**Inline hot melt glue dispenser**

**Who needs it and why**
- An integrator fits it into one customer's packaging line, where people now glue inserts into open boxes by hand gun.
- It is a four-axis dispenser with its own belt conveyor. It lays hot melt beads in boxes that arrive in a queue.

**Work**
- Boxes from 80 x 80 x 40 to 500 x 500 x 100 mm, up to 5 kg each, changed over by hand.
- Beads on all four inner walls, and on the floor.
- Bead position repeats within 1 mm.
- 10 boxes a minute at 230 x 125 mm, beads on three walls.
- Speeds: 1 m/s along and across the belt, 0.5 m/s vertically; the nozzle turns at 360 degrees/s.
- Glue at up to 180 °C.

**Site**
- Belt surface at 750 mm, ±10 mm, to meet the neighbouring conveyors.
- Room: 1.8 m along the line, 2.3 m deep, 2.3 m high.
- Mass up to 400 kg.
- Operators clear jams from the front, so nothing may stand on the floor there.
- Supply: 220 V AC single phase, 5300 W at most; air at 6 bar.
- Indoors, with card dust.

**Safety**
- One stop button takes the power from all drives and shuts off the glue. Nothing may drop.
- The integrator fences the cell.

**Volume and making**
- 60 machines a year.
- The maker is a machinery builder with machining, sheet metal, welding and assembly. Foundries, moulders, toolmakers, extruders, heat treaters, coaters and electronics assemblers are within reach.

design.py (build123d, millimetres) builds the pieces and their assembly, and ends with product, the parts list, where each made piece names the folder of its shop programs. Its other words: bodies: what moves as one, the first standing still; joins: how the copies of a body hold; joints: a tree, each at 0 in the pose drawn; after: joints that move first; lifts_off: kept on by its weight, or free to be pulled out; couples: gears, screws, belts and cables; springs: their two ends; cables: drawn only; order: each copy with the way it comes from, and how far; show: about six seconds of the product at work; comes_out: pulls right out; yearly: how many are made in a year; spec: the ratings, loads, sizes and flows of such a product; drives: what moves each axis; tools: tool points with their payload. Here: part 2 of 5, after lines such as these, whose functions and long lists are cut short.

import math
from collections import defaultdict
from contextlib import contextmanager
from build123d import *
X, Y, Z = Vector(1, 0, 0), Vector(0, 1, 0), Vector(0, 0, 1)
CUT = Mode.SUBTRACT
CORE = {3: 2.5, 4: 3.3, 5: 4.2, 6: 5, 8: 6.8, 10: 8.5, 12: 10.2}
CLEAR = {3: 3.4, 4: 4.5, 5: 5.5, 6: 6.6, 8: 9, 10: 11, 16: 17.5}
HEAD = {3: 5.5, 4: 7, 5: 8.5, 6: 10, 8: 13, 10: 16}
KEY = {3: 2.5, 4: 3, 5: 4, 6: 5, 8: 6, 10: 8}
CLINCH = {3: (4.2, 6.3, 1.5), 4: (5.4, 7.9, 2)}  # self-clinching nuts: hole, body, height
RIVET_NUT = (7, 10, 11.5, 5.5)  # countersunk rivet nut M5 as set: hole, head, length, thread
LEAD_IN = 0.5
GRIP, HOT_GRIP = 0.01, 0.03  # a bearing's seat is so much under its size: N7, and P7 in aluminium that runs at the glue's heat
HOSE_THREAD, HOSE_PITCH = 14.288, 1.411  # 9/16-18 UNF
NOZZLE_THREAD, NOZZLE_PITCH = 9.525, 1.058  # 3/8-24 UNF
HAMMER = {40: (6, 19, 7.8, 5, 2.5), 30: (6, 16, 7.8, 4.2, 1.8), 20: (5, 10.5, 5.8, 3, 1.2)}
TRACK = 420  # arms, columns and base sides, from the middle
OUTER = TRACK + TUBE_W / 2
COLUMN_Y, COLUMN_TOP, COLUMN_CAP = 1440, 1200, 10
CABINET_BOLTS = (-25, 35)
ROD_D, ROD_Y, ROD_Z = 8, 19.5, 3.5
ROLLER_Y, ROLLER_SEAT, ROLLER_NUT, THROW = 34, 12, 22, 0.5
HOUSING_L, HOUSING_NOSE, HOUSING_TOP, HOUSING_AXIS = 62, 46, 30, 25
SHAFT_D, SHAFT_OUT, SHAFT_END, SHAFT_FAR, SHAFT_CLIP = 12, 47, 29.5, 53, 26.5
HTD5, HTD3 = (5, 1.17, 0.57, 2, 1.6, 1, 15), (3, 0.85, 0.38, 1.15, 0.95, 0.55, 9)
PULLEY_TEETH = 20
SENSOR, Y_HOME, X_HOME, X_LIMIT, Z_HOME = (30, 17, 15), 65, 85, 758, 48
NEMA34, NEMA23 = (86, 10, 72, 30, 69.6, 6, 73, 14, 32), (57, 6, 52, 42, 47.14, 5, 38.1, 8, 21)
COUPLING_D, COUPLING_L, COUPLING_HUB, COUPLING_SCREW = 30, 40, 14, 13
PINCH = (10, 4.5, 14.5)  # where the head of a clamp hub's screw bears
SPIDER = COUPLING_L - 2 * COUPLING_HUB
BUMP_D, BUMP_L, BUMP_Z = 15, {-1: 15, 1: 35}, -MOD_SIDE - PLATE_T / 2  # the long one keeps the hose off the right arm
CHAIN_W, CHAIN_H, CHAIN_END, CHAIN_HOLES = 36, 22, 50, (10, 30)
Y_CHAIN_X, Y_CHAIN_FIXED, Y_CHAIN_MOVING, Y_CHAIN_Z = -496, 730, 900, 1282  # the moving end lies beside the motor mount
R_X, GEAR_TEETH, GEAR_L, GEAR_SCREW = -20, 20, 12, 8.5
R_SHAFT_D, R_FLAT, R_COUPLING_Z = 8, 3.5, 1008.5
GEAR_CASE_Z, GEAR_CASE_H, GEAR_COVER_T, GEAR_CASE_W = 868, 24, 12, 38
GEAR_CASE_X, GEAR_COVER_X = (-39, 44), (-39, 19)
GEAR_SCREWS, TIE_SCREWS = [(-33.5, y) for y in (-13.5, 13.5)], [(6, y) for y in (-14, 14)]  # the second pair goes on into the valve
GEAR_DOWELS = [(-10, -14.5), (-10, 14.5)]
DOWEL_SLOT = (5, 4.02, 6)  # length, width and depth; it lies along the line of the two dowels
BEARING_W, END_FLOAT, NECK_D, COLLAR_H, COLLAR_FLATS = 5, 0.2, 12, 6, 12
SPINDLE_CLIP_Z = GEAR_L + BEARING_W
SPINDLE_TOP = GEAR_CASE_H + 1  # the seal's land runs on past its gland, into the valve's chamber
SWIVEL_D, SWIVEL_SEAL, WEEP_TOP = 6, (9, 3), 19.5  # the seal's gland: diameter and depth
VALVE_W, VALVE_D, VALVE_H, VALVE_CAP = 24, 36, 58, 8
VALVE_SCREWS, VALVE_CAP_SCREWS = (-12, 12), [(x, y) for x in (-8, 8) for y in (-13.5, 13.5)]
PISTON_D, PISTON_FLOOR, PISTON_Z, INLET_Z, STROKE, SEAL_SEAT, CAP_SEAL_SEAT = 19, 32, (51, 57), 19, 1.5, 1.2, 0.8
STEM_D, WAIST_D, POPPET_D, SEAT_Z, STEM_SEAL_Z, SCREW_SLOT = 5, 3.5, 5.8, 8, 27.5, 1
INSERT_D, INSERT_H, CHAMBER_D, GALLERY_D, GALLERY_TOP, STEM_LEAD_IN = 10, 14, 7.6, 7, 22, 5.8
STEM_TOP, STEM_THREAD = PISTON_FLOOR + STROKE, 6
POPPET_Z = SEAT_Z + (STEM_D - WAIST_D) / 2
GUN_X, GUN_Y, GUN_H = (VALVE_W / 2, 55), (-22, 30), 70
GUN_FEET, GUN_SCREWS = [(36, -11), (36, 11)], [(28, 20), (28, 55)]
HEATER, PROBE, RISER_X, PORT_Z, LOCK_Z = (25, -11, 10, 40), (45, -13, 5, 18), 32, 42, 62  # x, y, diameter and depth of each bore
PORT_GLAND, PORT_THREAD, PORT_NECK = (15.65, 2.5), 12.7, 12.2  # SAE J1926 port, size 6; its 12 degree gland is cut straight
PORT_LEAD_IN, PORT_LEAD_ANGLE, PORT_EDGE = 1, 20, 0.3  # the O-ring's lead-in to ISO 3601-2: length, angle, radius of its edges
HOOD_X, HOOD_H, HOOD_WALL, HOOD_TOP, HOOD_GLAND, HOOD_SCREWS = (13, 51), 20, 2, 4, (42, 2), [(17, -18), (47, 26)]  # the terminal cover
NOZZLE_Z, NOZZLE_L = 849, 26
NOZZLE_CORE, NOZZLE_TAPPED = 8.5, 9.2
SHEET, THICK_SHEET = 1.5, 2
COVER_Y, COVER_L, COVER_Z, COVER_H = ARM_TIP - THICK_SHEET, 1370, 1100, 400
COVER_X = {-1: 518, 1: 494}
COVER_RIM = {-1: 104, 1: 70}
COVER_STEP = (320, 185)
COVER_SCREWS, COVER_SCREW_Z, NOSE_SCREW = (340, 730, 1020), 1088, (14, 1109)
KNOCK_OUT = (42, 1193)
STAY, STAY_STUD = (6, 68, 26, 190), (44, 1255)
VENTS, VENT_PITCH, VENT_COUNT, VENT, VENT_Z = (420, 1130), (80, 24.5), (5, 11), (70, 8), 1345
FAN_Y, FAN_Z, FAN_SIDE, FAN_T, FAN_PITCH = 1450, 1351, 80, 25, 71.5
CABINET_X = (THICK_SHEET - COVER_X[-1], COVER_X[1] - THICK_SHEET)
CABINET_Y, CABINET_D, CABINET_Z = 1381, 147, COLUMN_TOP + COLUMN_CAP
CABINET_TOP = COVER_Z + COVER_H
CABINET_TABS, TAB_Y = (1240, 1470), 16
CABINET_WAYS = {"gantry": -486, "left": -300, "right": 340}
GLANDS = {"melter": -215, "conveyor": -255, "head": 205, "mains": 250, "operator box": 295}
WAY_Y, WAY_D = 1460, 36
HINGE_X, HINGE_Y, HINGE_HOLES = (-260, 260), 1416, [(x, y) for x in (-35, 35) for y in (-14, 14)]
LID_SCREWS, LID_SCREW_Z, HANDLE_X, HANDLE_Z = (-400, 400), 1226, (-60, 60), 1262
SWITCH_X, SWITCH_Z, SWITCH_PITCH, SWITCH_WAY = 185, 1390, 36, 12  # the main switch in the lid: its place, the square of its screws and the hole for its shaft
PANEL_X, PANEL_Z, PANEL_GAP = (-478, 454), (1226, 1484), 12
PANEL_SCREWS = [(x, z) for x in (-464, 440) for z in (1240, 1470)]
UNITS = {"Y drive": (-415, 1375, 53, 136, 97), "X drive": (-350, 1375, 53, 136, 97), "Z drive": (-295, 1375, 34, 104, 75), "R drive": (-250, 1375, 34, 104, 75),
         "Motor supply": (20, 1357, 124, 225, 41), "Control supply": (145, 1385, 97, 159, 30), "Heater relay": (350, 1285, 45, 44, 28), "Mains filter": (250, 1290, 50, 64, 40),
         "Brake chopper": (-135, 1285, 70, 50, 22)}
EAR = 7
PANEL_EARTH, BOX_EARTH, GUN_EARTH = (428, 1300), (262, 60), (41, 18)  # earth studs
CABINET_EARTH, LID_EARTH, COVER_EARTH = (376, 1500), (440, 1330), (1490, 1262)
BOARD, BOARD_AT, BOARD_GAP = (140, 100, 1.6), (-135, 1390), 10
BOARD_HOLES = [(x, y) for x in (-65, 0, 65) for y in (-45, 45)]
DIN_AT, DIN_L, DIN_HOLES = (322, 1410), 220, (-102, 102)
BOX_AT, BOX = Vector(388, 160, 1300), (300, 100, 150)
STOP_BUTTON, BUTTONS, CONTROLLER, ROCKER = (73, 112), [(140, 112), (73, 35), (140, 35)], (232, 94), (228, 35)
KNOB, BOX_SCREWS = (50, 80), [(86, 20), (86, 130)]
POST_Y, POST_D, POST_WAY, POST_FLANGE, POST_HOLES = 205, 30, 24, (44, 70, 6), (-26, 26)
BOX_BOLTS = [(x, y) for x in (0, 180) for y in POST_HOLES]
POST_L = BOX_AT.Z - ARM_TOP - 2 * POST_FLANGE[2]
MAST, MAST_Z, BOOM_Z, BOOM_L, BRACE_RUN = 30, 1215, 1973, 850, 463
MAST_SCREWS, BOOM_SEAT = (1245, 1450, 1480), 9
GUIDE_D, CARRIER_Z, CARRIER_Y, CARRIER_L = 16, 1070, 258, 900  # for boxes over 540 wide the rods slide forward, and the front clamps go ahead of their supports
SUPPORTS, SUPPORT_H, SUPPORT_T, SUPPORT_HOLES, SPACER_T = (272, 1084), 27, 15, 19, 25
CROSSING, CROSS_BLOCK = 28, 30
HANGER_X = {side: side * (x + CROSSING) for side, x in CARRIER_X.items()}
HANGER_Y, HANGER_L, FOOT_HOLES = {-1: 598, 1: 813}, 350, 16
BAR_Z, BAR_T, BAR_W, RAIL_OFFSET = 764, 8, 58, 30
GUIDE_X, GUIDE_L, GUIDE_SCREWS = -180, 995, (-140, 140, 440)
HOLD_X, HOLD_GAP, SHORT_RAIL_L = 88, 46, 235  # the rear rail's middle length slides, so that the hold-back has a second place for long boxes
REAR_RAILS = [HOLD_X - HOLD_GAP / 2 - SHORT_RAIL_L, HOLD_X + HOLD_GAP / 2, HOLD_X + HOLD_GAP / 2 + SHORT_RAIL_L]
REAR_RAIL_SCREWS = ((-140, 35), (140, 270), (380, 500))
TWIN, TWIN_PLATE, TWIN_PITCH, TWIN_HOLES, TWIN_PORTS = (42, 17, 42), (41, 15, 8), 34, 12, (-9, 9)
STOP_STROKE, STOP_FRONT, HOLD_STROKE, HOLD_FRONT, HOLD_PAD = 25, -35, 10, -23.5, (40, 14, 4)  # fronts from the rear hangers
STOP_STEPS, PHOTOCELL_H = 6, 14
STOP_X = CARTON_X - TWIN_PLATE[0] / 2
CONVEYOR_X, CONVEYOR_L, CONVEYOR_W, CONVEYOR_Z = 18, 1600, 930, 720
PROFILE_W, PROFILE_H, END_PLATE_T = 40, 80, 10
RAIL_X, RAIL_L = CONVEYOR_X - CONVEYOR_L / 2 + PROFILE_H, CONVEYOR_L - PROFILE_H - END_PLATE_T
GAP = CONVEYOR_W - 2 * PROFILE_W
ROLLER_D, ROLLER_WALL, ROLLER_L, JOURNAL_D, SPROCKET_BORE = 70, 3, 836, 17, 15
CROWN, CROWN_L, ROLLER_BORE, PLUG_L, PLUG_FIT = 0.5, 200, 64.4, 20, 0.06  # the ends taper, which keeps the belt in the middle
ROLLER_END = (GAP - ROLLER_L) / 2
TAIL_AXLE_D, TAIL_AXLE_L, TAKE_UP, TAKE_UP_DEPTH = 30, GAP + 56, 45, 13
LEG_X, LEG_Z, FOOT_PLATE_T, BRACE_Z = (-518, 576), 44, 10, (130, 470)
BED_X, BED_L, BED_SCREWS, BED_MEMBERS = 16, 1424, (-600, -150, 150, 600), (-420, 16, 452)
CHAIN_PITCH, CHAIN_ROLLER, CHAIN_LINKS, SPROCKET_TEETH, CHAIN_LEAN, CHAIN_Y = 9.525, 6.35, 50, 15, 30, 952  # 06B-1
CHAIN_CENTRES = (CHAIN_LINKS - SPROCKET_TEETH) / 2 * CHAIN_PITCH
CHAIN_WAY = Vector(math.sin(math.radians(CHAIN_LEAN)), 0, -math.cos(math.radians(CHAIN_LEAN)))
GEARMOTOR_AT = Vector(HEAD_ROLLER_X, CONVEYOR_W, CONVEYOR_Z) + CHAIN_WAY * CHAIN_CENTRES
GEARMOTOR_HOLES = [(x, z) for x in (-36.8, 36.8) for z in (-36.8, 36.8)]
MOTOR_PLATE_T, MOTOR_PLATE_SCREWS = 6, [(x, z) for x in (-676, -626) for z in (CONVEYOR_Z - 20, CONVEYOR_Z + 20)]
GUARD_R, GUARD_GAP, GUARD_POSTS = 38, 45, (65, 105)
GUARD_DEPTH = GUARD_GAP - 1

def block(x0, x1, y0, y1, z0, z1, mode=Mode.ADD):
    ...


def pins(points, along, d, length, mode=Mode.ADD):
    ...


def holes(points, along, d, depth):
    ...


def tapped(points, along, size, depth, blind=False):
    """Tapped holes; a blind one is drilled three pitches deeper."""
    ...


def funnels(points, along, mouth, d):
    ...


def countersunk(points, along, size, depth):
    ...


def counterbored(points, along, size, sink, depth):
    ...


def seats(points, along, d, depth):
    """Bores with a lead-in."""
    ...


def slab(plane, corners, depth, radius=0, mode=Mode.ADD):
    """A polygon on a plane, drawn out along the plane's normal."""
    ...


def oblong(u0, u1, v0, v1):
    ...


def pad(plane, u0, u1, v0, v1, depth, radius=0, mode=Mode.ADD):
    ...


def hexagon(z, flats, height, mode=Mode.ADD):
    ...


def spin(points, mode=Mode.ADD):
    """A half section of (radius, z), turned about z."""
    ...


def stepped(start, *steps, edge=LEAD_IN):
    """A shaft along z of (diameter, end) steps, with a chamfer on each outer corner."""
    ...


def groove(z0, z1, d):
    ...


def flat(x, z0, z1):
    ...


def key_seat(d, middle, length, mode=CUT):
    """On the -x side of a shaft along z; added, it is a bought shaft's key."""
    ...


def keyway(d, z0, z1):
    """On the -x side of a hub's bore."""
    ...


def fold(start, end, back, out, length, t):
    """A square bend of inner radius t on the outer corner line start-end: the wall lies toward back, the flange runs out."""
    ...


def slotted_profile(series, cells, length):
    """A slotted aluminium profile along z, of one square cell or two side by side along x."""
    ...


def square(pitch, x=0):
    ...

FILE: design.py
def make_gun_block():
    """The heated manifold: glue comes in at the right, drops down the riser and leaves at the left into the valve."""
    (left, right), (front, back) = GUN_X, GUN_Y
    with BuildPart() as gun:
        slab(Plane.XZ.offset(-back), [(left, 0), (GEAR_CASE_X[1], 0), (right, 6), (right, GUN_H), (left, GUN_H)], back - front)
        with BuildSketch(Plane((right, 0, PORT_Z), x_dir=Z, z_dir=-Y)) as gland:  # radius and depth
            r, deep = PORT_GLAND[0] / 2, PORT_GLAND[1]
            mouth = r + PORT_LEAD_IN * math.tan(math.radians(PORT_LEAD_ANGLE))
            Polygon((0, -1), (mouth + 1, -1), (mouth + 1, 0), (mouth, 0), (r, PORT_LEAD_IN), (r, deep), (0, deep), align=None)
            fillet([corner for corner in gland.vertices() if r - 0.1 < corner.X < mouth + 0.1 and corner.Y < deep - 0.1], PORT_EDGE)
        revolve(gland.sketch, Axis((right, 0, PORT_Z), X), mode=CUT)
        holes([(right, 0, PORT_Z)], -X, HOSE_THREAD, PORT_THREAD)  # 9/16-18 UNF hose port
        holes([(right, 0, PORT_Z)], -X, 12.9, PORT_THREAD + 4)
        holes([(right, 0, PORT_Z)], -X, 4.8, right - RISER_X)
        tapped([(RISER_X, 0, GUN_H)], -Z, 8, 10)
        holes([(RISER_X, 0, GUN_H)], -Z, CORE[8], GUN_H - INLET_Z + 3)
        holes([(left, 0, INLET_Z)], X, 3.5, RISER_X - left)
        for x, y, d, depth in (HEATER, PROBE):
            holes([(x, y, GUN_H)], -Z, d, depth)
            tapped([(x, front, LOCK_Z)], Y, 4, y - front)
        tapped([(left, y, INLET_Z) for y in VALVE_SCREWS], X, 4, 10, blind=True)
        tapped([(x, y, 0) for x, y in GUN_FEET], Z, 4, 9, blind=True)
        tapped([(*GUN_EARTH, GUN_H)], -Z, 4, 11, blind=True)
        tapped([(x, y, GUN_H) for x, y in HOOD_SCREWS], -Z, 3, 7, blind=True)
        tapped([(x, back, z) for x, z in GUN_SCREWS], -Y, 6, 13, blind=True)
    return gun.part


def make_terminal_cover():
    """Over the leads of heater, probe and earth; two corners are left solid for its screws."""
    left, right, front, back = HOOD_X[0] + HOOD_WALL, HOOD_X[1] - HOOD_WALL, GUN_Y[0] + HOOD_WALL, GUN_Y[1] - HOOD_WALL
    boss = 5.5
    with BuildPart() as cover:
        pad(Plane.XY, *HOOD_X, *GUN_Y, HOOD_H, 2)
        slab(Plane.XY, [(left + boss, front), (right, front), (right, back - boss), (right - boss, back - boss), (right - boss, back), (left, back), (left, front + boss), (left + boss, front + boss)],
             HOOD_H - HOOD_TOP, 2.6, CUT)
        holes([(x, y, 0) for x, y in HOOD_SCREWS], Z, CLEAR[3], HOOD_H)
        holes([(*HOOD_GLAND, HOOD_H)], -Z, 12, HOOD_TOP)  # M12 x 1.5 for the gland
    return cover.part


def make_valve_body():
    """Air cylinder above, then the stem's bore, the inlet's gallery and the pocket of the seat."""
    with BuildPart() as body:
        pad(Plane.XY, -VALVE_W / 2, VALVE_W / 2, -VALVE_D / 2, VALVE_D / 2, VALVE_H, 1)
        holes([(0, 0, VALVE_H)], -Z, 22, CAP_SEAL_SEAT)  # O-ring 20 x 1 under the cap
        seats([(0, 0, VALVE_H - CAP_SEAL_SEAT)], -Z, PISTON_D, VALVE_H - CAP_SEAL_SEAT - PISTON_FLOOR)
        holes([(0, 0, 0)], Z, 14, SEAL_SEAT)  # O-ring 11 x 1.5 on the gear case
        holes([(0, 0, 0)], Z, INSERT_D, INSERT_H)
        holes([(0, 0, 0)], Z, GALLERY_D, GALLERY_TOP)
        holes([(0, 0, 0)], Z, STEM_D, PISTON_FLOOR)
        funnels([(0, 0, GALLERY_TOP)], Z, STEM_LEAD_IN, STEM_D)
        holes([(VALVE_W / 2, 0, INLET_Z)], -X, 3.2, VALVE_W / 2)
        holes([(VALVE_W / 2, 0, INLET_Z)], -X, 7.5, SEAL_SEAT)  # O-ring 4.5 x 1.5 at the inlet
        holes([(-VALVE_W / 2, 0, PISTON_FLOOR + 4)], X, 2, VALVE_W / 2)  # vents the spring's room
        counterbored([(-VALVE_W / 2, y, INLET_Z) for y in VALVE_SCREWS], X, 4, 7, VALVE_W)
        tapped([(x, y, VALVE_H) for x, y in VALVE_CAP_SCREWS], -Z, 3, 8, blind=True)
        tapped([(x, y, 0) for x, y in TIE_SCREWS], Z, 3, 9.5, blind=True)
    return body.part


def make_valve_seat():
    """Hardened and ground, and pressed into the body; the lower edge of its small bore is the seat."""
    with BuildPart() as insert:
        stepped(0, (INSERT_D + 0.05, INSERT_H), edge=0.3)
        holes([(0, 0, 0)], Z, CHAMBER_D, SEAT_Z)
        holes([(0, 0, 0)], Z, STEM_D, INSERT_H)
    return insert.part


def make_valve_cap():
    with BuildPart() as cap:
        pad(Plane.XY, -VALVE_W / 2, VALVE_W / 2, -VALVE_D / 2, VALVE_D / 2, VALVE_CAP, 1)
        tapped([(0, 0, VALVE_CAP)], -Z, 5, VALVE_CAP)  # M5 air port
        holes([(x, y, VALVE_CAP) for x, y in VALVE_CAP_SCREWS], -Z, CLEAR[3], VALVE_CAP)
    return cap.part


def make_spool():
    """The air piston, drawn shut, in the valve body's heights. 6 bar give 170 N, against 41 N of spring and at most 79 N of glue under the open needle."""
    low, top = PISTON_Z
    with BuildPart() as spool:
        stepped(STEM_TOP, (9.5, low), (PISTON_D - 0.06, top), edge=0.2)
        groove(low + 2, top - 2, 16.5)  # O-ring 16.5 x 1.5
        tapped([(0, 0, STEM_TOP)], Z, 3, STEM_THREAD + 1, blind=True)
        block(-PISTON_D, PISTON_D, -SCREW_SLOT / 2, SCREW_SLOT / 2, top - SCREW_SLOT, top, CUT)
    return spool.part


def make_poppet():
    """The hardened needle, screwed into the spool from below. Stem and seat are of one size, so that the glue can't push it open; in shutting it sucks glue back from the nozzle."""
    low, rim = SEAT_Z - 4, POPPET_Z - (POPPET_D - WAIST_D) / 2
    with BuildPart() as poppet:
        spin([(0, low), (POPPET_D / 2 - 0.3, low), (POPPET_D / 2, low + 0.3), (POPPET_D / 2, rim), (WAIST_D / 2, POPPET_Z), (0, POPPET_Z)])
        stepped(POPPET_Z, (WAIST_D, GALLERY_TOP + STROKE), (STEM_D - 0.05, STEM_TOP), (3, STEM_TOP + STEM_THREAD), edge=0.2)
        groove(STEM_SEAL_Z - 0.75, STEM_SEAL_Z + 0.75, 3.4)  # O-ring 3.3 x 1
        spin(oblong(1.15, 1.6, STEM_TOP, STEM_TOP + 1.3), CUT)  # the thread's relief
        block(-POPPET_D, POPPET_D, -SCREW_SLOT / 2, SCREW_SLOT / 2, low, low + SCREW_SLOT, CUT)
    return poppet.part


def make_valve_spring():
    """Wire 1.4, free length 29: it shuts the valve with 36 N."""
    with BuildPart() as spring:
        spin(oblong(5.1, 6.5, 0, PISTON_Z[0] - PISTON_FLOOR))
    return spring.part


def make_gear_case():
    """The spindle's bearing seats and its seal's gland lie on one axis; what passes the seal drains to the front."""
    with BuildPart() as case:
        pad(Plane.XY, *GEAR_CASE_X, -GEAR_CASE_W / 2, GEAR_CASE_W / 2, GEAR_CASE_H, 2)
        holes([(x, 0, 0) for x in (R_X, 0)], Z, GEAR_TEETH + 4, GEAR_L - 0.5)
        seats([(x, 0, GEAR_L - 0.5) for x in (R_X, 0)], Z, 16 - HOT_GRIP, 0.5 + BEARING_W + END_FLOAT)  # bearing 688
        seats([(R_X, 0, GEAR_CASE_H)], -Z, 13, GEAR_CASE_H)
        holes([(0, 0, 0)], Z, 14.5, WEEP_TOP)
        holes([(0, 0, 0)], Z, SWIVEL_D + 0.2, GEAR_CASE_H)
        holes([(0, 0, GEAR_CASE_H)], -Z, *SWIVEL_SEAL)
        holes([(0, -GEAR_CASE_W / 2, WEEP_TOP - 1.1)], Y, 2, GEAR_CASE_W / 2)
        tapped([(x, y, 0) for x, y in GEAR_SCREWS], Z, 3, 10, blind=True)
        holes([(x, y, 0) for x, y in TIE_SCREWS], Z, CLEAR[3], GEAR_CASE_H)
        holes([(*GEAR_DOWELS[0], 0)], Z, 4, 7)
        with BuildSketch():  # the first dowel locates the cover, the second only clocks it
            with Locations(GEAR_DOWELS[1]):
                SlotOverall(*DOWEL_SLOT[:2], rotation=90)
        extrude(amount=DOWEL_SLOT[2], mode=CUT)
        counterbored([(x, y, 0) for x, y in GUN_FEET], Z, 4, 6, GEAR_CASE_H)
    return case.part


def make_gear_cover():
    with BuildPart() as cover:
        pad(Plane.XY.offset(-GEAR_COVER_T), *GEAR_COVER_X, -GEAR_CASE_W / 2, GEAR_CASE_W / 2, GEAR_COVER_T, 2)
        seats([(x, 0, 0) for x in (R_X, 0)], -Z, 16 - HOT_GRIP, BEARING_W)  # bearing 688
        holes([(R_X, 0, 0)], -Z, 12.5, 7)
        holes([(0, 0, 0)], -Z, NECK_D, GEAR_COVER_T)
        counterbored([(x, y, -GEAR_COVER_T) for x, y in GEAR_SCREWS + TIE_SCREWS], Z, 3, 4, GEAR_COVER_T)
        holes([(x, y, 0) for x, y in GEAR_DOWELS], -Z, 4, 7)
    return cover.part


def make_spur_gear():
    """Module 1, 20 degrees, with 0.08 of backlash."""
    pitch, base = GEAR_TEETH / 2, GEAR_TEETH / 2 * math.cos(math.radians(20))
    involute = lambda r: math.tan(math.acos(base / r)) - math.acos(base / r)
    half = lambda r: (math.pi / 2 - 0.08) / GEAR_TEETH + involute(pitch) - involute(max(r, base))
    radii = (pitch - 1.25, base, pitch - 0.3, pitch, pitch + 0.35, pitch + 0.7, pitch + 1)
    tooth = [(r, -half(r)) for r in radii] + [(r, half(r)) for r in radii[::-1]]
    outline = [(r * math.cos(a + k * math.tau / GEAR_TEETH), r * math.sin(a + k * math.tau / GEAR_TEETH)) for k in range(GEAR_TEETH) for r, a in tooth]
    with BuildPart() as gear:
        stepped(0, (10, 0.5), (15, GEAR_L - 1), (10, GEAR_L), edge=0.2)
        slab(Plane.XY.offset(0.5), outline, 5)
        holes([(0, 0, 0)], Z, R_SHAFT_D, GEAR_L)
        tapped([(7.5, 0, GEAR_SCREW)], -X, 3, 7.5)
    return gear.part


def make_r_shaft():
    """z = 0 on the gear case's underside."""
    top = R_COUPLING_Z - GEAR_CASE_Z - 0.5
    with BuildPart() as shaft:
        stepped(-5.5, (R_SHAFT_D, GEAR_L + 5), (10, top - 14), (R_SHAFT_D, top), edge=0.3)
        flat(R_FLAT, GEAR_SCREW - 3, GEAR_SCREW + 3)
        flat(R_FLAT, top - 12, top)
    return shaft.part


def make_shaft_sleeve():
    with BuildPart() as sleeve:
        stepped(-6, (13.04, 0), (15.5, VALVE_H), edge=0.3)
        holes([(0, 0, -6)], Z, 10.5, VALVE_H + 6)
    return sleeve.part


def make_nozzle_spindle():
    """z = 0 on the gear case's underside. A circlip takes the glue's thrust; the neck runs close in the cover, and takes its heat down to the nozzle."""
    nose, top = NOZZLE_Z - GEAR_CASE_Z, SPINDLE_TOP
    with BuildPart() as spindle:
        stepped(nose - 7.5, (NOZZLE_THREAD, nose), (14, nose + COLLAR_H), (NECK_D - 0.1, -BEARING_W - 0.5), (10, -BEARING_W), (R_SHAFT_D, WEEP_TOP - 0.5), (SWIVEL_D, top), edge=0.3)  # 3/8-24 UNF nose
        groove(nose - 2, nose, 8)
        groove(SPINDLE_CLIP_Z, SPINDLE_CLIP_Z + 0.9, 7.6)  # DIN 471, 8 x 0.8
        flat(R_FLAT, GEAR_SCREW - 3, GEAR_SCREW + 3)
        for s in (-1, 1):  # for a second spanner, when the nozzle is changed
            block(s * COLLAR_FLATS / 2, s * 9, -9, 9, nose, nose + COLLAR_H, CUT)
        holes([(0, 0, top)], -Z, 3, top)
        holes([(0, 0, nose - 7.5)], Z, 3.5, 9.5 - nose)
    return spindle.part


def make_nozzle():
    """Fires sideways, at the box's wall."""
    with BuildPart() as nozzle:
        stepped(-NOZZLE_L, (6, -16), (15, 0))
        holes([(0, 0, 0)], -Z, NOZZLE_THREAD, NOZZLE_TAPPED)  # 3/8-24 UNF
        holes([(0, 0, 0)], -Z, NOZZLE_CORE, NOZZLE_TAPPED + 2.5)
        holes([(0, 0, 0)], -Z, 2, NOZZLE_L - 2)
        holes([(3, 0, 3.5 - NOZZLE_L)], -X, 1.5, 3)
        for s in (-1, 1):  # spanner 13
            block(s * 6.5, s * 9, -9, 9, -16, 0, CUT)
    return nozzle.part


# ======================================================================== Covers, cabinet and operator box
def fan_holes():
    reach = FAN_PITCH / math.sqrt(2)
    return [(FAN_Y + reach * u, FAN_Z + reach * v) for u, v in ((1, 0), (0, 1), (-1, 0), (0, -1))]


def side_cover(side):
    """Origin on the outer face's lower front corner. The right one is cut down at the front, for the operator box."""
    t, r, inward = THICK_SHEET, 2 * THICK_SHEET, -side * X
    rim, sill, rear = COVER_RIM[side], COVER_X[side] - OUTER, CABINET_Y - COVER_Y - 1
    step, front_h = COVER_STEP if side > 0 else (0, COVER_H)
    spot = lambda across, y, z: inward * across + Vector(0, y, z)
    face = Plane.YZ.offset(-t * (side > 0))
    with BuildPart() as cover:
        front = [(step + r, COVER_H - r), (step + r, front_h - r)] if step else []
        slab(face, [(r, r), (COVER_L - 110, r), (COVER_L, 100), (COVER_L, COVER_H - r), *front, (r, front_h - r)], t)
        fold((0, 0, r), (0, 0, front_h - r), Y, inward, rim, t)
        fold((0, step + r, COVER_H), (0, rear, COVER_H), -Z, inward, rim - r, t)
        fold(spot(rim, step + r, COVER_H), spot(rim, rear, COVER_H), -inward, -Z, 20, t)
        fold((0, r, 0), (0, COVER_L - 112, 0), Z, inward, sill - r, t)
        fold(spot(sill, SUPPORTS[0] + 25 - COVER_Y, t), spot(sill, SUPPORTS[1] - 25 - COVER_Y, t), -inward, -Z, 23, t)
        if step:
            fold((0, r, front_h), (0, step - 4, front_h), -Z, inward, 50, t)
            fold((0, step, front_h + 55), (0, step, COVER_H - r), Y, inward, rim, t)
        with BuildSketch(face):
            with Locations(*[(y - COVER_Y, VENT_Z - COVER_Z) for y in VENTS[side > 0:]]):
                with GridLocations(*VENT_PITCH, *VENT_COUNT):
                    SlotOverall(*VENT)
        extrude(amount=t, mode=CUT)
        with BuildSketch(face):  # fan grille
            with Locations((FAN_Y - COVER_Y, FAN_Z - COVER_Z)):
                for ring in (40, 30, 20):
                    Circle(ring)
                    Circle(ring - 6, mode=CUT)
                Rectangle(90, 4, mode=CUT)
                Rectangle(4, 90, mode=CUT)
        extrude(amount=t, mode=CUT)
        holes([(0, y - COVER_Y, z - COVER_Z) for y, z in fan_holes() + [(CABINET_Y + TAB_Y, z) for z in CABINET_TABS] + [COVER_EARTH]], inward, CLEAR[4], t)
        holes([spot(sill, y - COVER_Y, COVER_SCREW_Z - COVER_Z) for y in COVER_SCREWS], -inward, CLEAR[5], t)
        holes([spot(COVER_X[side] - TRACK - NOSE_SCREW[0], 0, NOSE_SCREW[1] - COVER_Z)], Y, CLEAR[5], t)
        holes([spot(COVER_X[side] - TRACK - STAY_STUD[0], 0, STAY_STUD[1] - COVER_Z)], Y, 5, t)  # flush clinch stud M5
        if step:
            with BuildSketch(Plane.XZ):  # knock-out
                with Locations((TRACK + KNOCK_OUT[0] - COVER_X[side], KNOCK_OUT[1] - COVER_Z)):
                    Circle(20)
                    Circle(18, mode=CUT)
                    Rectangle(44, 2, mode=CUT)
            extrude(amount=-t, mode=CUT)
        else:
            holes([(Y_CHAIN_X + COVER_X[side], Y_CHAIN_FIXED - s - COVER_Y, 0) for s in CHAIN_HOLES], Z, CLEAR[4], t)
    return cover.part


def make_left_cover():
    return side_cover(-1)


def make_right_cover():
    return side_cover(1)


def hinge_holes(side):
    return [(x + u, HINGE_Y + v) for x in HINGE_X for u, v in HINGE_HOLES if v * side > 0]


def make_cabinet():
    """Origin in the middle of the front wall's lower outer edge."""
    t, r, h = THICK_SHEET, 2 * THICK_SHEET, CABINET_TOP - CABINET_Z
    left, right = CABINET_X[0] + r, CABINET_X[1] - r
    with BuildPart() as cabinet:
        block(left, right, 0, t, r, h - r)
        fold((left, 0, 0), (right, 0, 0), Z, Y, CABINET_D - r, t)
        fold((left, CABINET_D, 0), (right, CABINET_D, 0), -Y, Z, 26, t)
        fold((left, 0, h), (right, 0, h), -Z, Y, HINGE_Y - CABINET_Y - 1, t)
        for x, inward in zip(CABINET_X, (X, -X)):
            for z in CABINET_TABS:
                fold((x, 0, z - CABINET_Z - 20), (x, 0, z - CABINET_Z + 20), inward, Y, TAB_Y + 10, t)
            holes([(x, TAB_Y, z - CABINET_Z) for z in CABINET_TABS], inward, CLINCH[4][0], t)
        holes([(s * TRACK, COLUMN_Y + y - CABINET_Y, 0) for s in (-1, 1) for y in CABINET_BOLTS], Z, CLEAR[8], t)
        holes([(x, WAY_Y - CABINET_Y, 0) for x in CABINET_WAYS.values()], Z, WAY_D, t)
        holes([(x, WAY_Y - CABINET_Y, 0) for x in GLANDS.values()], Z, 20.5, t)  # cable glands M20
        holes([(CABINET_EARTH[0], CABINET_EARTH[1] - CABINET_Y, 0)], Z, CLEAR[4], t)
        holes([(0, 0, z - CABINET_Z) for z in MAST_SCREWS], Y, CLEAR[6], t)
        holes([(x, 0, z - CABINET_Z) for x, z in PANEL_SCREWS], Y, 7.1, t)  # clinch standoffs M5
        holes([(x, y - CABINET_Y, h) for x, y in hinge_holes(-1)], -Z, CLINCH[4][0], t)
        holes([(x, CABINET_D, LID_SCREW_Z - CABINET_Z) for x in LID_SCREWS], -Y, CLINCH[4][0], t)
    return cabinet.part


def make_cabinet_lid():
    """Origin in the middle of its outer corner."""
    t, left, right, back = THICK_SHEET, CABINET_X[0] + 1, CABINET_X[1] - 1, CABINET_Y + CABINET_D + THICK_SHEET
    with BuildPart() as lid:
        block(left, right, -t, 0, CABINET_Z + 4 - CABINET_TOP, -2 * t)
        fold((left, 0, 0), (right, 0, 0), -Z, -Y, back - HINGE_Y - 1, t)
        holes([(x, y - back, 0) for x, y in hinge_holes(1)], -Z, CLINCH[4][0], t)
        holes([(x, 0, LID_SCREW_Z - CABINET_TOP) for x in LID_SCREWS] + [(LID_EARTH[0], 0, LID_EARTH[1] - CABINET_TOP)], -Y, CLEAR[4], t)
        holes([(x, 0, HANDLE_Z - CABINET_TOP) for x in HANDLE_X], -Y, CLEAR[5], t)
        holes([(SWITCH_X, 0, SWITCH_Z - CABINET_TOP)], -Y, SWITCH_WAY, t)  # four-hole front mounting of the main switch
        holes([(x, 0, SWITCH_Z + z - CABINET_TOP) for x, z in square(SWITCH_PITCH, SWITCH_X)], -Y, CLEAR[4], t)
    return lid.part


def unit_screws():
    return [(x, z + s * (h / 2 + EAR)) for x, z, w, h, d in UNITS.values() for s in (-1, 1)]


def panel_nuts():
    return {4: unit_screws() + [PANEL_EARTH] + [(DIN_AT[0] + x, DIN_AT[1]) for x in DIN_HOLES], 3: [(BOARD_AT[0] + x, BOARD_AT[1] + z) for x, z in BOARD_HOLES]}


def make_mounting_plate():
    with BuildPart() as plate:
        t, low = THICK_SHEET, PANEL_Z[0]
        pad(Plane.XZ.offset(-t), *PANEL_X, 0, PANEL_Z[1] - low, t, 4)
        holes([(x, 0, z - low) for x, z in PANEL_SCREWS], Y, CLEAR[5], t)
        for size, spots in panel_nuts().items():
            holes([(x, 0, z - low) for x, z in spots], Y, CLINCH[size][0], t)
    return plate.part


def make_motion_board():
    with BuildPart() as board:
        block(-BOARD[0] / 2, BOARD[0] / 2, -BOARD[1] / 2, BOARD[1] / 2, 0, BOARD[2])
        holes([(x, y, 0) for x, y in BOARD_HOLES], Z, 3.2, BOARD[2])
    return board.part


def make_operator_box():
    (w, d, h), t, r = BOX, SHEET, 2 * SHEET
    with BuildPart() as box:
        block(r, w - r, 0, t, r, h - r)
        for z, back in ((0, Z), (h, -Z)):
            fold((r, 0, z), (w - r, 0, z), back, Y, d, t)
        for x, back in ((0, X), (w, -X)):
            fold((x, 0, r), (x, 0, h - r), back, Y, d, t)
            holes([(x, y, z) for y, z in BOX_SCREWS], back, CLEAR[4], t)
        holes([(STOP_BUTTON[0], 0, STOP_BUTTON[1])], Y, 22.3, t)  # 22 mm panel device
        holes([(x, 0, z) for x, z in BUTTONS], Y, 19.2, t)  # 19 mm push buttons
        holes([(0, *KNOB)], X, 22.3, t)
        for (x, z), (u, v) in ((CONTROLLER, (45, 45)), (ROCKER, (28.5, 22))):  # DIN 43700 cut-out, and the rocker's
            block(x - u / 2, x + u / 2, 0, t, z - v / 2, z + v / 2, CUT)
        holes([(TRACK - BOX_AT.X, POST_Y - BOX_AT.Y, 0)], Z, POST_WAY + 6, t)
        holes([(TRACK + x - BOX_AT.X, POST_Y + y - BOX_AT.Y, 0) for x, y in BOX_BOLTS], Z, CLEAR[5], t)
        holes([(*BOX_EARTH, 0)], Z, CLEAR[4], t)
    return box.part


def make_operator_box_back():
    (w, d, h), t = BOX, THICK_SHEET
    with BuildPart() as back:
        block(SHEET + 2 * t, w - SHEET - 2 * t, d - t, d, 2, h - 2)
        for x, inward in ((SHEET, X), (w - SHEET, -X)):
            fold((x, d, 2), (x, d, h - 2), inward, -Y, 24, t)
            holes([(x, y, z) for y, z in BOX_SCREWS], inward, CLINCH[4][0], t)
    return back.part


def make_post():
    with BuildPart() as post:
        spin(oblong(POST_D / 2 - 2, POST_D / 2, 0, POST_L))
    return post.part


def make_post_foot():
    w, d, t = POST_FLANGE
    with BuildPart() as flange:
        pad(Plane.XY, -w / 2, w / 2, -d / 2, d / 2, t, 5)
        holes([(0, 0, 0)], Z, POST_WAY, t)
        holes([(0, y, t) for y in POST_HOLES], -Z, CLEAR[5], t)
    return flange.part


def make_post_top():
    """Reaches out under the operator box's floor."""
    w, d, t = POST_FLANGE
    with BuildPart() as flange:
        pad(Plane.XY, -w / 2, BOX_BOLTS[-1][0] + w / 2, -d / 2, d / 2, t, 5)
        holes([(0, 0, 0)], Z, POST_WAY, t)
        tapped([(x, y, t) for x, y in BOX_BOLTS], -Z, 5, t)
    return flange.part


# ======================================================================== Hose mast and box guides
def make_mast():
    with BuildPart() as mast:
        slotted_profile(MAST, 1, BOOM_Z - MAST_Z)
        tapped([(0, 0, BOOM_Z - MAST_Z)], -Z, 8, 22)
    return mast.part


def make_boom():
    with BuildPart() as boom:
        slotted_profile(MAST, 1, BOOM_L)
        counterbored([(0, MAST / 2, MAST / 2)], -Y, 8, BOOM_SEAT, MAST)
    return boom.part


def make_mast_brace():
    length = BRACE_RUN * math.sqrt(2)
    with BuildPart() as brace:
        slotted_profile(MAST, 1, length + MAST)
        for z, normal in ((MAST / 2, Vector(-1, 0, 1)), (length + MAST / 2, Vector(-1, 0, -1))):  # mitres
            split(bisect_by=Plane((0, 0, z), z_dir=normal), keep=Keep.TOP)
    return brace.part


def make_carrier_rod():
    with BuildPart() as rod:
        pins([(0, 0, 0)], Z, GUIDE_D, CARRIER_L)
    return rod.part

def make_hanger_rod():
    with BuildPart() as rod:
        pins([(0, 0, 0)], Z, GUIDE_D, HANGER_L)
    return rod.part


def make_carrier_support():
    """Stands on y = 0, the rod along z."""
    with BuildPart() as support:
        half = [(SUPPORT_HOLES + 6, 0), (SUPPORT_HOLES + 6, 8), (13, 8), (13, SUPPORT_H + 17)]
        slab(Plane.XY, half + [(-x, y) for x, y in half[::-1]], SUPPORT_T, 1)
        holes([(0, SUPPORT_H, 0)], Z, GUIDE_D + 0.5, SUPPORT_T)
        holes([(s * SUPPORT_HOLES, 8, SUPPORT_T / 2) for s in (-1, 1)], -Y, CLEAR[5], 8)
        tapped([(0, SUPPORT_H + 17, SUPPORT_T / 2)], -Y, 6, 17)
    return support.part


def make_support_spacer():
    with BuildPart() as spacer:
        block(-SUPPORT_HOLES - 6, SUPPORT_HOLES + 6, -SPACER_T, 0, 0, SUPPORT_T)
        holes([(s * SUPPORT_HOLES, 0, SUPPORT_T / 2) for s in (-1, 1)], -Y, CLEAR[5], SPACER_T)
    return spacer.part


def make_cross_clamp():
    """The carrier passes along y through the origin, the hanger along z."""
    half = CROSS_BLOCK / 2
    with BuildPart() as clamp:
        block(-half, CROSSING + half + 2, -half, half, -half, half)
        seats([(0, -half, 0)], Y, GUIDE_D + 0.03, CROSS_BLOCK)
        seats([(CROSSING, 0, half)], -Z, GUIDE_D + 0.03, CROSS_BLOCK)
        tapped([(0, 0, -half)], Z, 6, half)
        tapped([(CROSSING + half + 2, 0, 0)], -X, 6, half)
    return clamp.part


def make_hanger_foot():
    with BuildPart() as foot:
        pad(Plane.XY, -FOOT_HOLES - 7, FOOT_HOLES + 7, -13, 13, SUPPORT_T, 6)
        holes([(0, 0, 0)], Z, GUIDE_D + 0.5, SUPPORT_T)
        holes([(s * FOOT_HOLES, 0, SUPPORT_T) for s in (-1, 1)], -Z, CLEAR[5], SUPPORT_T)
        tapped([(0, -13, SUPPORT_T / 2)], Y, 5, 13)
    return foot.part


def rail_screws(side):
    return GUIDE_SCREWS if side < 0 else [x for pair in REAR_RAIL_SCREWS for x in pair]


def guide_bar(side):
    """y = 0 under the hangers; the guide rail stands on the side of the boxes."""
    with BuildPart() as bar:
        pad(Plane.XY, HANGER_X[-1] - 25, HANGER_X[1] + 25, side * 14, side * (14 - BAR_W), BAR_T, 3)
        tapped([(x + s * FOOT_HOLES, 0, BAR_T) for x in HANGER_X.values() for s in (-1, 1)], -Z, 5, BAR_T)
        countersunk([(x, -side * RAIL_OFFSET, 0) for x in rail_screws(side)], Z, 6, BAR_T)
        if side > 0:
            tapped([(STOP_X + k * TWIN_PITCH / 2, STOP_FRONT + TWIN_HOLES, BAR_T) for k in range(-1 - STOP_STEPS, 3)], -Z, 4, BAR_T)
            tapped([(HOLD_X + x + s * TWIN_PITCH / 2, HOLD_FRONT + TWIN_HOLES, BAR_T) for x in (0, SHORT_RAIL_L) for s in (-1, 1)], -Z, 4, BAR_T)
    return bar.part


def make_front_guide_bar():
    return guide_bar(-1)


def make_rear_guide_bar():
    return guide_bar(1)


def guide_rail(length):
    with BuildPart() as rail:
        slotted_profile(MAST, 1, length)
    return rail.part


def make_guide_rail():
    return guide_rail(GUIDE_L)


def make_short_rail():
    return guide_rail(SHORT_RAIL_L)


def make_entry_rail():
    return guide_rail(GUIDE_X + GUIDE_L - REAR_RAILS[-1])


# ======================================================================== Conveyor
def make_side_rail():
    """Along z from the drive end; +y faces the belt."""
    cores = (-PROFILE_W / 2, PROFILE_W / 2)
    with BuildPart() as rail:
        slotted_profile(PROFILE_W, 2, RAIL_L)
        tapped([(x, 0, 0) for x in cores], Z, 8, 24)
        tapped([(x, 0, RAIL_L) for x in cores], -Z, 8, 24)
        holes([(0, -PROFILE_W / 2, 48)], Y, 14, 6)
        with BuildSketch(Plane.XZ.offset(-PROFILE_W / 2)):  # the tail axle slides here
            with Locations((0, RAIL_L)):
                SlotCenterToCenter(2 * TAKE_UP, JOURNAL_D + 0.2, rotation=90)
        extrude(amount=TAKE_UP_DEPTH, mode=CUT)
    return rail.part


def make_leg():
    with BuildPart() as leg:
        slotted_profile(PROFILE_W, 2, CONVEYOR_Z - PROFILE_H / 2 - LEG_Z)
        tapped([(s * PROFILE_W / 2, 0, 0) for s in (-1, 1)], Z, 8, 24)
    return leg.part


def make_leg_brace():
    with BuildPart() as brace:
        slotted_profile(PROFILE_W, 2, GAP)
    return brace.part


def make_foot_plate():
    with BuildPart() as plate:
        pad(Plane.XY, -PROFILE_H / 2, PROFILE_H / 2, -PROFILE_W / 2, PROFILE_W / 2, FOOT_PLATE_T, 2)
        countersunk([(s * PROFILE_W / 2, 0, 0) for s in (-1, 1)], Z, 8, FOOT_PLATE_T)
        tapped([(0, 0, 0)], Z, 12, FOOT_PLATE_T)
    return plate.part


def make_end_plate():
    with BuildPart() as plate:
        pad(Plane.XY, -PROFILE_H / 2, PROFILE_H / 2, -PROFILE_W / 2, PROFILE_W / 2, END_PLATE_T, 2)
        countersunk([(s * PROFILE_W / 2, 0, END_PLATE_T) for s in (-1, 1)], -Z, 8, END_PLATE_T)
        holes([(0, 0, END_PLATE_T)], -Z, CLEAR[8], END_PLATE_T)
    return plate.part


def make_bearing_block():
    """The roller's axis is z; z = 0 faces the belt, the rail lies toward +x."""
    r = PROFILE_H / 2
    with BuildPart() as end:
        with BuildSketch():
            Circle(r)
            Rectangle(r, 2 * r, align=(Align.MIN, Align.CENTER))
        extrude(amount=-PROFILE_W)
        seats([(0, 0, 0)], -Z, 35 - GRIP, 10)  # bearing 6003
        holes([(0, 0, 0)], -Z, 28, 11)
        holes([(0, 0, 0)], -Z, 20, PROFILE_W)
        counterbored([(-r, s * PROFILE_W / 2, -PROFILE_W / 2) for s in (-1, 1)], X, 8, 20, 2 * r)
    return end.part


def make_roller_tube():
    r, half = ROLLER_D / 2, ROLLER_L / 2
    side = [(r, half - CROWN_L), (r - CROWN, half), (ROLLER_BORE / 2 + LEAD_IN, half), (ROLLER_BORE / 2, half - LEAD_IN), (ROLLER_BORE / 2, half - PLUG_L - 1), (r - ROLLER_WALL, half - PLUG_L - 1.5)]
    with BuildPart() as tube:
        spin(side + [(x, -z) for x, z in side[::-1]])
    return tube.part


def journal(end):
    """z = 0 at the tube's end."""
    stepped(-PLUG_L, (ROLLER_BORE + PLUG_FIT, 0), (22, ROLLER_END), (JOURNAL_D, ROLLER_END + 11), (SPROCKET_BORE, end))


def make_plain_journal():
    with BuildPart() as stub:
        journal(ROLLER_END + PROFILE_W - 4)
    return stub.part


def make_drive_journal():
    sprocket = CHAIN_Y - CONVEYOR_W / 2 - ROLLER_L / 2
    with BuildPart() as stub:
        journal(sprocket + 24)
        with BuildSketch(Plane.YZ.offset(SPROCKET_BORE / 2 - 3)):  # DIN 6885 key 5 x 5 x 20
            with Locations((0, sprocket + 10)):
                SlotOverall(20, 5, rotation=90)
        extrude(amount=5, mode=CUT)
    return stub.part


def make_bearing_cup():
    with BuildPart() as cup:
        stepped(-PLUG_L, (ROLLER_BORE + PLUG_FIT, 0))
        seats([(0, 0, 0)], -Z, 35 - GRIP, 10)  # bearing 6003
        holes([(0, 0, 0)], -Z, TAIL_AXLE_D + 1, PLUG_L)
    return cup.part


def make_tail_axle():
    half, shoulder = TAIL_AXLE_L / 2, ROLLER_L / 2 - 10
    with BuildPart() as axle:
        stepped(-half, (JOURNAL_D, -shoulder), (22, 3 - shoulder), (TAIL_AXLE_D, shoulder - 3), (22, shoulder), (JOURNAL_D, half))
        for s in (-1, 1):
            groove(s * ROLLER_L / 2, s * (ROLLER_L / 2 + 1.1), 16.2)  # DIN 471, 17 x 1
        tapped([(JOURNAL_D / 2, 0, s * (GAP + PROFILE_W) / 2) for s in (-1, 1)], -X, 8, JOURNAL_D)
    return axle.part


def make_slider_bed():
    """Origin in the middle of its top face."""
    t, half = THICK_SHEET, BED_L / 2
    with BuildPart() as bed:
        block(-half, half, 2 * t - GAP / 2, GAP / 2 - 2 * t, -t, 0)
        for s in (-1, 1):
            fold((-half, s * GAP / 2, 0), (half, s * GAP / 2, 0), -s * Y, -Z, 27, t)
            holes([(x, s * GAP / 2, PROFILE_W / 2 - ROLLER_D / 2) for x in BED_SCREWS], -s * Y, CLEAR[6], t)
    return bed.part


def make_bed_member():
    with BuildPart() as member:
        slotted_profile(MAST, 1, GAP - 10)
    return member.part


def make_motor_plate():
    """Origin on the gearmotor's shaft; its y is the product's -z."""
    spot = lambda x, z: (x - GEARMOTOR_AT.X, GEARMOTOR_AT.Z - z)
    with BuildPart() as plate:
        top, step = spot(0, CONVEYOR_Z + 35)[1], spot(0, CONVEYOR_Z - 20)[1]
        slab(Plane.XY, [(-38, top), (50, top), (50, 50), (-64, 50), (-64, -25), (-124, step), (-38, step)], MOTOR_PLATE_T, 4)  # its left wing shuts the back of the chain guard
        holes([(0, 0, 0)], Z, 36, MOTOR_PLATE_T)
        holes([(x, z, 0) for x, z in GEARMOTOR_HOLES], Z, CLEAR[6], MOTOR_PLATE_T)
        with BuildSketch():  # slots, to take up the chain
            with Locations(*[spot(x, z) for x, z in MOTOR_PLATE_SCREWS]):
                SlotCenterToCenter(3, CLEAR[6], rotation=90)
        extrude(amount=MOTOR_PLATE_T, mode=CUT)
        tapped([(CHAIN_WAY.X * (s - CHAIN_CENTRES), -CHAIN_WAY.Z * (s - CHAIN_CENTRES), MOTOR_PLATE_T) for s in GUARD_POSTS], -Z, 5, MOTOR_PLATE_T)
    return plate.part


def make_guard_plate():
    """Origin on the roller's axis, x toward the gearmotor."""
    with BuildPart() as plate:
        with BuildSketch():
            with Locations((CHAIN_CENTRES / 2, 0)):
                SlotCenterToCenter(CHAIN_CENTRES, 2 * GUARD_R)
        extrude(amount=SHEET)
        holes([(s, 0, 0) for s in GUARD_POSTS], Z, CLEAR[5], SHEET)
    return plate.part


def make_guard_band():
    """Two of these shut the guard all round."""
    with BuildPart() as band:
        with BuildSketch():
            for r, mode in ((GUARD_R, Mode.ADD), (GUARD_R - SHEET, CUT)):
                Circle(r, mode=mode)
                Rectangle(CHAIN_CENTRES / 2, 2 * r, align=(Align.MIN, Align.CENTER), mode=mode)
        extrude(amount=-GUARD_DEPTH)
    return band.part


# ======================================================================== Bought parts
def shank(d, length, top=0):
    tip = 0.1 * d
    return [(0, -length), (d / 2 - tip, -length), (d / 2, tip - length), (d / 2, top)]


def make_cap_screw(d, length):
    with BuildPart() as screw:
        spin(shank(d, length) + [(HEAD[d] / 2, 0), (HEAD[d] / 2, 0.9 * d), (HEAD[d] / 2 - 0.1 * d, d), (0, d)])
        hexagon(0.45 * d, KEY[d], d, CUT)
    return screw.part


def make_button_screw(d, length):
    with BuildPart() as screw:
        r = {3: 2.85, 4: 3.8, 5: 4.75, 6: 5.25, 8: 7}[d]
        spin(shank(d, length) + [(r, 0), (r, 0.08 * d), (0.88 * r, 0.25 * d), (0.45 * r, 0.55 * d), (0, 0.55 * d)])
        hexagon(0.2 * d, KEY[d - 1] if d in (4, 5, 6) else 0.65 * d, d, CUT)
    return screw.part


def make_countersunk_screw(d, length):
    with BuildPart() as screw:
        spin(shank(d, length, -0.62 * d) + [(1.12 * d, 0), (0, 0)])
        hexagon(-0.42 * d, KEY[d - 1] if d < 8 else 5, d, CUT)
    return screw.part


def make_set_screw(d, length):
    with BuildPart() as screw:
        spin(shank(d, length) + [(0, 0)])
        hexagon(-0.45 * d, d / 2, d, CUT)
    return screw.part


def make_nut(d, flats, height):
    with BuildPart() as nut:
        hexagon(0, flats, height)
        holes([(0, 0, 0)], Z, d, height)
    return nut.part


def make_lock_nut(d, flats, height, overall):
    with BuildPart() as nut:
        hexagon(0, flats, height)
        spin([(0, height), (0.47 * flats, height), (0.4 * flats, overall), (0, overall)])
        holes([(0, 0, 0)], Z, d, overall)
    return nut.part


def make_clinch_nut(d):
    hole, body, height = CLINCH[d]
    with BuildPart() as nut:
        spin([(d / 2, -0.9), (hole / 2, -0.9), (hole / 2, 0), (body / 2, 0), (body / 2, height), (d / 2, height)])
    return nut.part


def make_clinch_stud():
    with BuildPart() as stud:
        spin([(0, 0), (2.5, 0), (2.5, 11.4), (1.9, 12), (0, 12)])
    return stud.part


def make_rivet_nut():
    hole, head, length, threaded = RIVET_NUT
    with BuildPart() as nut:
        spin([(2.8, 0), (head / 2, 0), (hole / 2, (hole - head) / 2), (hole / 2, -length), (2.5, -length), (2.5, threaded - length), (2.8, threaded - length)])
    return nut.part


def make_ring(bore, outside, height):
    with BuildPart() as ring:
        spin(oblong(bore / 2, outside / 2, 0, height))
    return ring.part


def make_spindle_seal():
    """A cup, open toward the glue. Its lips are drawn free, as the spring between them spreads them."""
    inner, outer, height, heel, lip, spread = SWIVEL_D / 2, SWIVEL_SEAL[0] / 2, SWIVEL_SEAL[1] - 0.5, 0.9, 0.4, 0.15
    with BuildPart() as seal:
        spin([(inner + 0.05, 0), (outer, 0), (outer, heel), (outer + spread, height), (outer + spread - lip, height), (outer - lip, heel),
              (inner + lip, heel), (inner - spread + lip, height), (inner - spread, height), (inner + 0.05, heel)])
    return seal.part


def make_hammer_nut(series):
    d, length, width, thick, bevel = HAMMER[series]
    with BuildPart() as nut:
        spin([(d / 2, -thick), (length / 2 - bevel, -thick), (length / 2, bevel - thick), (length / 2, 0), (width / 2, 0), (width / 2, 1.4), (d / 2, 1.4)])
        for s in (-1, 1):
            block(s * (width / 2 + 0.01), s * length, -length, length, -thick, 0, CUT)
    return nut.part


def make_circlip(floor, width, t=1):
    with BuildPart() as clip:
        with BuildSketch():
            with Locations((0, 0.2 * width)):
                Circle(floor / 2 + 0.8 * width)
            with Locations((0, -floor / 2 - 0.2)):
                RectangleRounded(9 * t, 4.6 * t, 2 * t)
            Circle(floor / 2, mode=CUT)
            Rectangle(2.6, floor, align=(Align.CENTER, Align.MAX), mode=CUT)
        extrude(amount=t)
    return clip.part


def make_inner_ring(bore, outside, width):
    r, rim = bore / 2, (bore + 0.32 * (outside - bore)) / 2
    with BuildPart() as ring:
        spin([(r + 0.25, 0), (rim, 0), (rim, width), (r + 0.25, width), (r, width - 0.25), (r, 0.25)])
    return ring.part


def make_outer_ring(bore, outside, width, flange=None):
    """Stands on z = 0; a flange lies at that end."""
    with BuildPart() as ring:
        r, rim = outside / 2, (bore + 0.32 * (outside - bore)) / 2 + 0.05
        spin([(rim, 0), (r - 0.25, 0), (r, 0.25), (r, width - 0.25), (r - 0.25, width), (rim, width)])
        if flange:
            spin(oblong(outside / 2 - 0.5, flange[0] / 2, 0, flange[1]))
    return ring.part


def make_o_ring(bore, cord):
    with BuildPart() as ring:
        Torus((bore + cord) / 2, cord / 2)
    return ring.part


def make_pin(d, length):
    with BuildPart() as pin:
        stepped(0, (d, length), edge=0.3)
    return pin.part


def make_key(width, length):
    with BuildPart() as key:
        with BuildSketch():
            SlotOverall(length, width)
        extrude(amount=width)
    return key.part


def make_hex_standoff(d, flats, length, stud):
    with BuildPart() as post:
        hexagon(0, flats, length)
        pins([(0, 0, 0)], -Z, d, stud)
        holes([(0, 0, length)], -Z, d, min(length - 2, 12))
    return post.part


def make_track_roller(stud, throw=0):
    with BuildPart() as roller:
        stepped(-14, (24, -3), (10, 0))
        with Locations((0, 0, ROD_Z - ROLLER_SEAT)):
            Torus(ROLLER_Y - ROD_Y, ROD_D / 2 + 0.03, mode=CUT)
        pins([(throw, 0, 0)], Z, 6, stud)
        hexagon(-14, 4, 3, CUT)
    return roller.part


def make_buffer(length):
    with BuildPart() as buffer:
        pad(Plane.XY, -5, 5, -12, 12, length, 2)
        pins([(0, 0, 0)], -Z, 4, 8)
    return buffer.part


def make_bump_stop(length):
    with BuildPart() as bump:
        stepped(-6, (4, 0), (BUMP_D, length))
    return bump.part


def make_sensor(height, screw):
    with BuildPart() as sensor:
        pad(Plane.XY, -SENSOR[0] / 2, SENSOR[0] / 2, -SENSOR[1] / 2, SENSOR[1] / 2, height, 2)
        holes([(0, 0, 0)], Z, CLEAR[screw], height)
    return sensor.part


def belt_run(form, first, second, centres):
    """Pitch radii, the runs' lean and their length."""
    r1, r2 = first * form[0] / math.tau, second * form[0] / math.tau
    lean = math.asin((r1 - r2) / centres)
    return r1, r2, lean, centres * math.cos(lean)


def groove_angles(form, first, second, centres):
    """Where a tooth of the belt lies on each pulley, in degrees from the line of centres."""
    r1, r2, lean, run = belt_run(form, first, second, centres)
    return math.degrees(math.pi / 2 - lean + form[0] / 2 / r1), math.degrees(math.pi / 2 - lean - (form[0] / 2 - run) / r2)


def make_toothed_belt(form, teeth, first, second, centres):
    pitch, back, land, depth, root, tip, width = form
    r1, r2, lean, run = belt_run(form, first, second, centres)
    wrap = r2 * (math.pi - 2 * lean)

    def point(s, h):
        """s along the loop, clockwise from the first pulley's top; h outside the pitch line."""
        if s < run:
            return (r1 + h) * math.sin(lean) + s * math.cos(lean), (r1 + h) * math.cos(lean) - s * math.sin(lean)
        if s < run + wrap:
            turn = math.pi / 2 - lean - (s - run) / r2
            return centres + (r2 + h) * math.cos(turn), (r2 + h) * math.sin(turn)
        if s < 2 * run + wrap:
            x, y = point(2 * run + wrap - s - 1e-9, h)
            return x, -y
        turn = lean - math.pi / 2 - (s - 2 * run - wrap) / r1
        return (r1 + h) * math.cos(turn), (r1 + h) * math.sin(turn)

    tooth = [(-root, -land), (-tip, -land - depth), (tip, -land - depth), (root, -land)]
    (x1, y1), (x2, y2) = point(0, back), point(run, back)
    with BuildPart() as belt:
        with BuildLine(Plane.XY.offset(-width / 2)) as outside:
            Line((x1, y1), (x2, y2))
            ThreePointArc((x2, y2), (centres + r2 + back, 0), (x2, -y2))
            Line((x2, -y2), (x1, -y1))
            ThreePointArc((x1, -y1), (-r1 - back, 0), (x1, y1))
        inside = Wire.make_polygon([(*point((k + 0.5) * pitch + u, h), -width / 2) for k in range(teeth) for u, h in tooth])
        extrude(Face(outside.wire(), [inside]), amount=width, dir=Z, clean=False)
    return belt.part


def make_module_belt(length):
    centres = length + 2 * HOUSING_AXIS
    return make_toothed_belt(HTD5, round(2 * centres / HTD5[0]) + PULLEY_TEETH, PULLEY_TEETH, PULLEY_TEETH, centres)


def make_pulley(form, teeth, bore, first_groove, screw, flanged=True):
    """Its set screw lies along +x, opposite the keyway."""
    pitch, back, land, depth, root, tip, width = form
    r, face, flange = teeth * pitch / math.tau - land - 0.04, width + 1, 0.3 * pitch
    with BuildPart() as pulley:
        with BuildSketch(Plane.XY.offset(-face / 2)):
            Circle(r)
            with PolarLocations(r, teeth, first_groove):
                Polygon((-depth - 0.1, -tip), (0.2, -root - 0.1), (0.2, root + 0.1), (-depth - 0.1, tip), align=None, mode=CUT)
        extrude(amount=face)
        for s in (-1, 1) if flanged else ():
            pins([(0, 0, s * face / 2)], s * Z, 2 * (r + 0.55 * pitch), flange)
        holes([(0, 0, -face)], Z, bore + 0.02, 2 * face)
        keyway(bore, -face, face)
        holes([(0, 0, 0)], X, screw, r + 1)
    return pulley.part


def make_gear_pulley(gear, motor_end):
    """The driven one has no flanges, so that the belt slides on last."""
    form, teeth = gear[1], gear[4 if motor_end else 3]
    return make_pulley(form, teeth, gear[0][7] if motor_end else SHAFT_D, groove_angles(form, *gear[3:6])[motor_end] + 90, gear[9][motor_end][0], motor_end)


def make_r_coupling():
    """About z = 0; both set screws lie along +x."""
    with BuildPart() as hubs:
        stepped(-12.5, (20, -3), (17, 3), (20, 12.5))
        holes([(0, 0, -12.5)], Z, R_SHAFT_D + 0.02, 25)
        holes([(0, 0, s * 6) for s in (-1, 1)], X, 4, 10)
    return hubs.part


def jaw_hubs(*bores):
    """About z = 0; the shafts end at the jaws."""
    stepped(-COUPLING_L / 2, (COUPLING_D, -SPIDER / 2), (COUPLING_D - 3, SPIDER / 2), (COUPLING_D, COUPLING_L / 2))
    for s, bore in zip((-1, 1), bores):
        holes([(0, 0, s * (SPIDER / 2 - 0.5))], s * Z, bore + 0.02, COUPLING_L)


def make_motor_coupling_hubs():
    with BuildPart() as hubs:
        jaw_hubs(SHAFT_D, NEMA34[7])
        for s, bore in ((-1, SHAFT_D), (1, NEMA34[7])):
            keyway(bore, s * SPIDER / 2, s * COUPLING_L)
            holes([(0, 0, s * COUPLING_SCREW)], X, 5, COUPLING_D)
    return hubs.part


def make_shaft_coupling_hubs():
    """Each hub is slit, and a screw across the slit draws it shut."""
    x, head, z = PINCH
    with BuildPart() as hubs:
        jaw_hubs(SHAFT_D, SHAFT_D)
        for s in (-1, 1):
            block(0, COUPLING_D, -0.6, 0.6, s * (SPIDER / 2 + 2), s * COUPLING_L, CUT)
            block(0, COUPLING_D, -COUPLING_D, COUPLING_D, s * (SPIDER / 2 + 2), s * (SPIDER / 2 + 3), CUT)
            counterbored([(x, COUPLING_D / 2, s * z)], -Y, 4, COUPLING_D / 2 - head, COUPLING_D / 2)
            tapped([(x, 0, s * z)], -Y, 4, COUPLING_D / 2)
    return hubs.part


def make_coupling_spider():
    with BuildPart() as spider:
        spin(oblong(COUPLING_D / 2 - 1.5, COUPLING_D / 2 - 0.2, -SPIDER / 2, SPIDER / 2))
    return spider.part


def motor_section(motor, z, length):
    """The square body with its corners cut away for the flange screws."""
    half, corner = motor[0] / 2, motor[4] / 2 - HEAD[motor[5]] / 2 - 0.5
    quarter = [(half, corner), (corner + 3, corner), (corner, corner + 3), (corner, half)]
    slab(Plane.XY.offset(z), [p for k in range(4) for p in [tuple(Vector(q).rotate(Axis.Z, 90 * k))[:2] for q in quarter]], -length, 1)


def motor_flange(motor):
    side, flange, pitch, size, pilot, shaft = motor[0], motor[1], *motor[4:8]
    pad(Plane.XY, -side / 2, side / 2, -side / 2, side / 2, -flange, 4)
    pins([(0, 0, 0)], Z, pilot, 1.6)
    holes([(x, y, 0) for x, y in square(pitch)], -Z, size + 0.3, flange)
    holes([(0, 0, 2)], -Z, shaft + 0.1, flange + 2)


def make_motor_34_flange():
    with BuildPart() as flange:
        motor_flange(NEMA34)
    return flange.part


def make_motor_34_stator():
    with BuildPart() as stator:
        motor_section(NEMA34, -NEMA34[1], NEMA34[2])
        holes([(0, 0, 0)], -Z, NEMA34[7] + 0.1, 41)
    return stator.part


def make_motor_34_encoder():
    with BuildPart() as cap:
        motor_section(NEMA34, -NEMA34[1] - NEMA34[2], NEMA34[3])
        pins([(0, -NEMA34[0] / 2, -97)], -Y, 15, 3)
    return cap.part


def make_motor_23():
    with BuildPart() as motor:
        motor_flange(NEMA23)
        motor_section(NEMA23, -NEMA23[1], NEMA23[2])
        holes([(0, 0, 0)], -Z, NEMA23[7] + 0.1, 41)
    return motor.part


def make_motor_23_cap(length):
    with BuildPart() as cap:
        motor_section(NEMA23, -NEMA23[1] - NEMA23[2], length)
        pins([(0, 0, -NEMA23[1] - NEMA23[2] - length)], -Z, 14, 4)
    return cap.part


def make_rotor(motor, keyed=True):
    shaft, length = motor[7:9]
    with BuildPart() as rotor:
        stepped(-40.95, (shaft, length))
        if keyed:
            key_seat(shaft, length / 2 + 2.5, length - 7, Mode.ADD)
        else:
            flat(R_FLAT, 6, length)
    return rotor.part
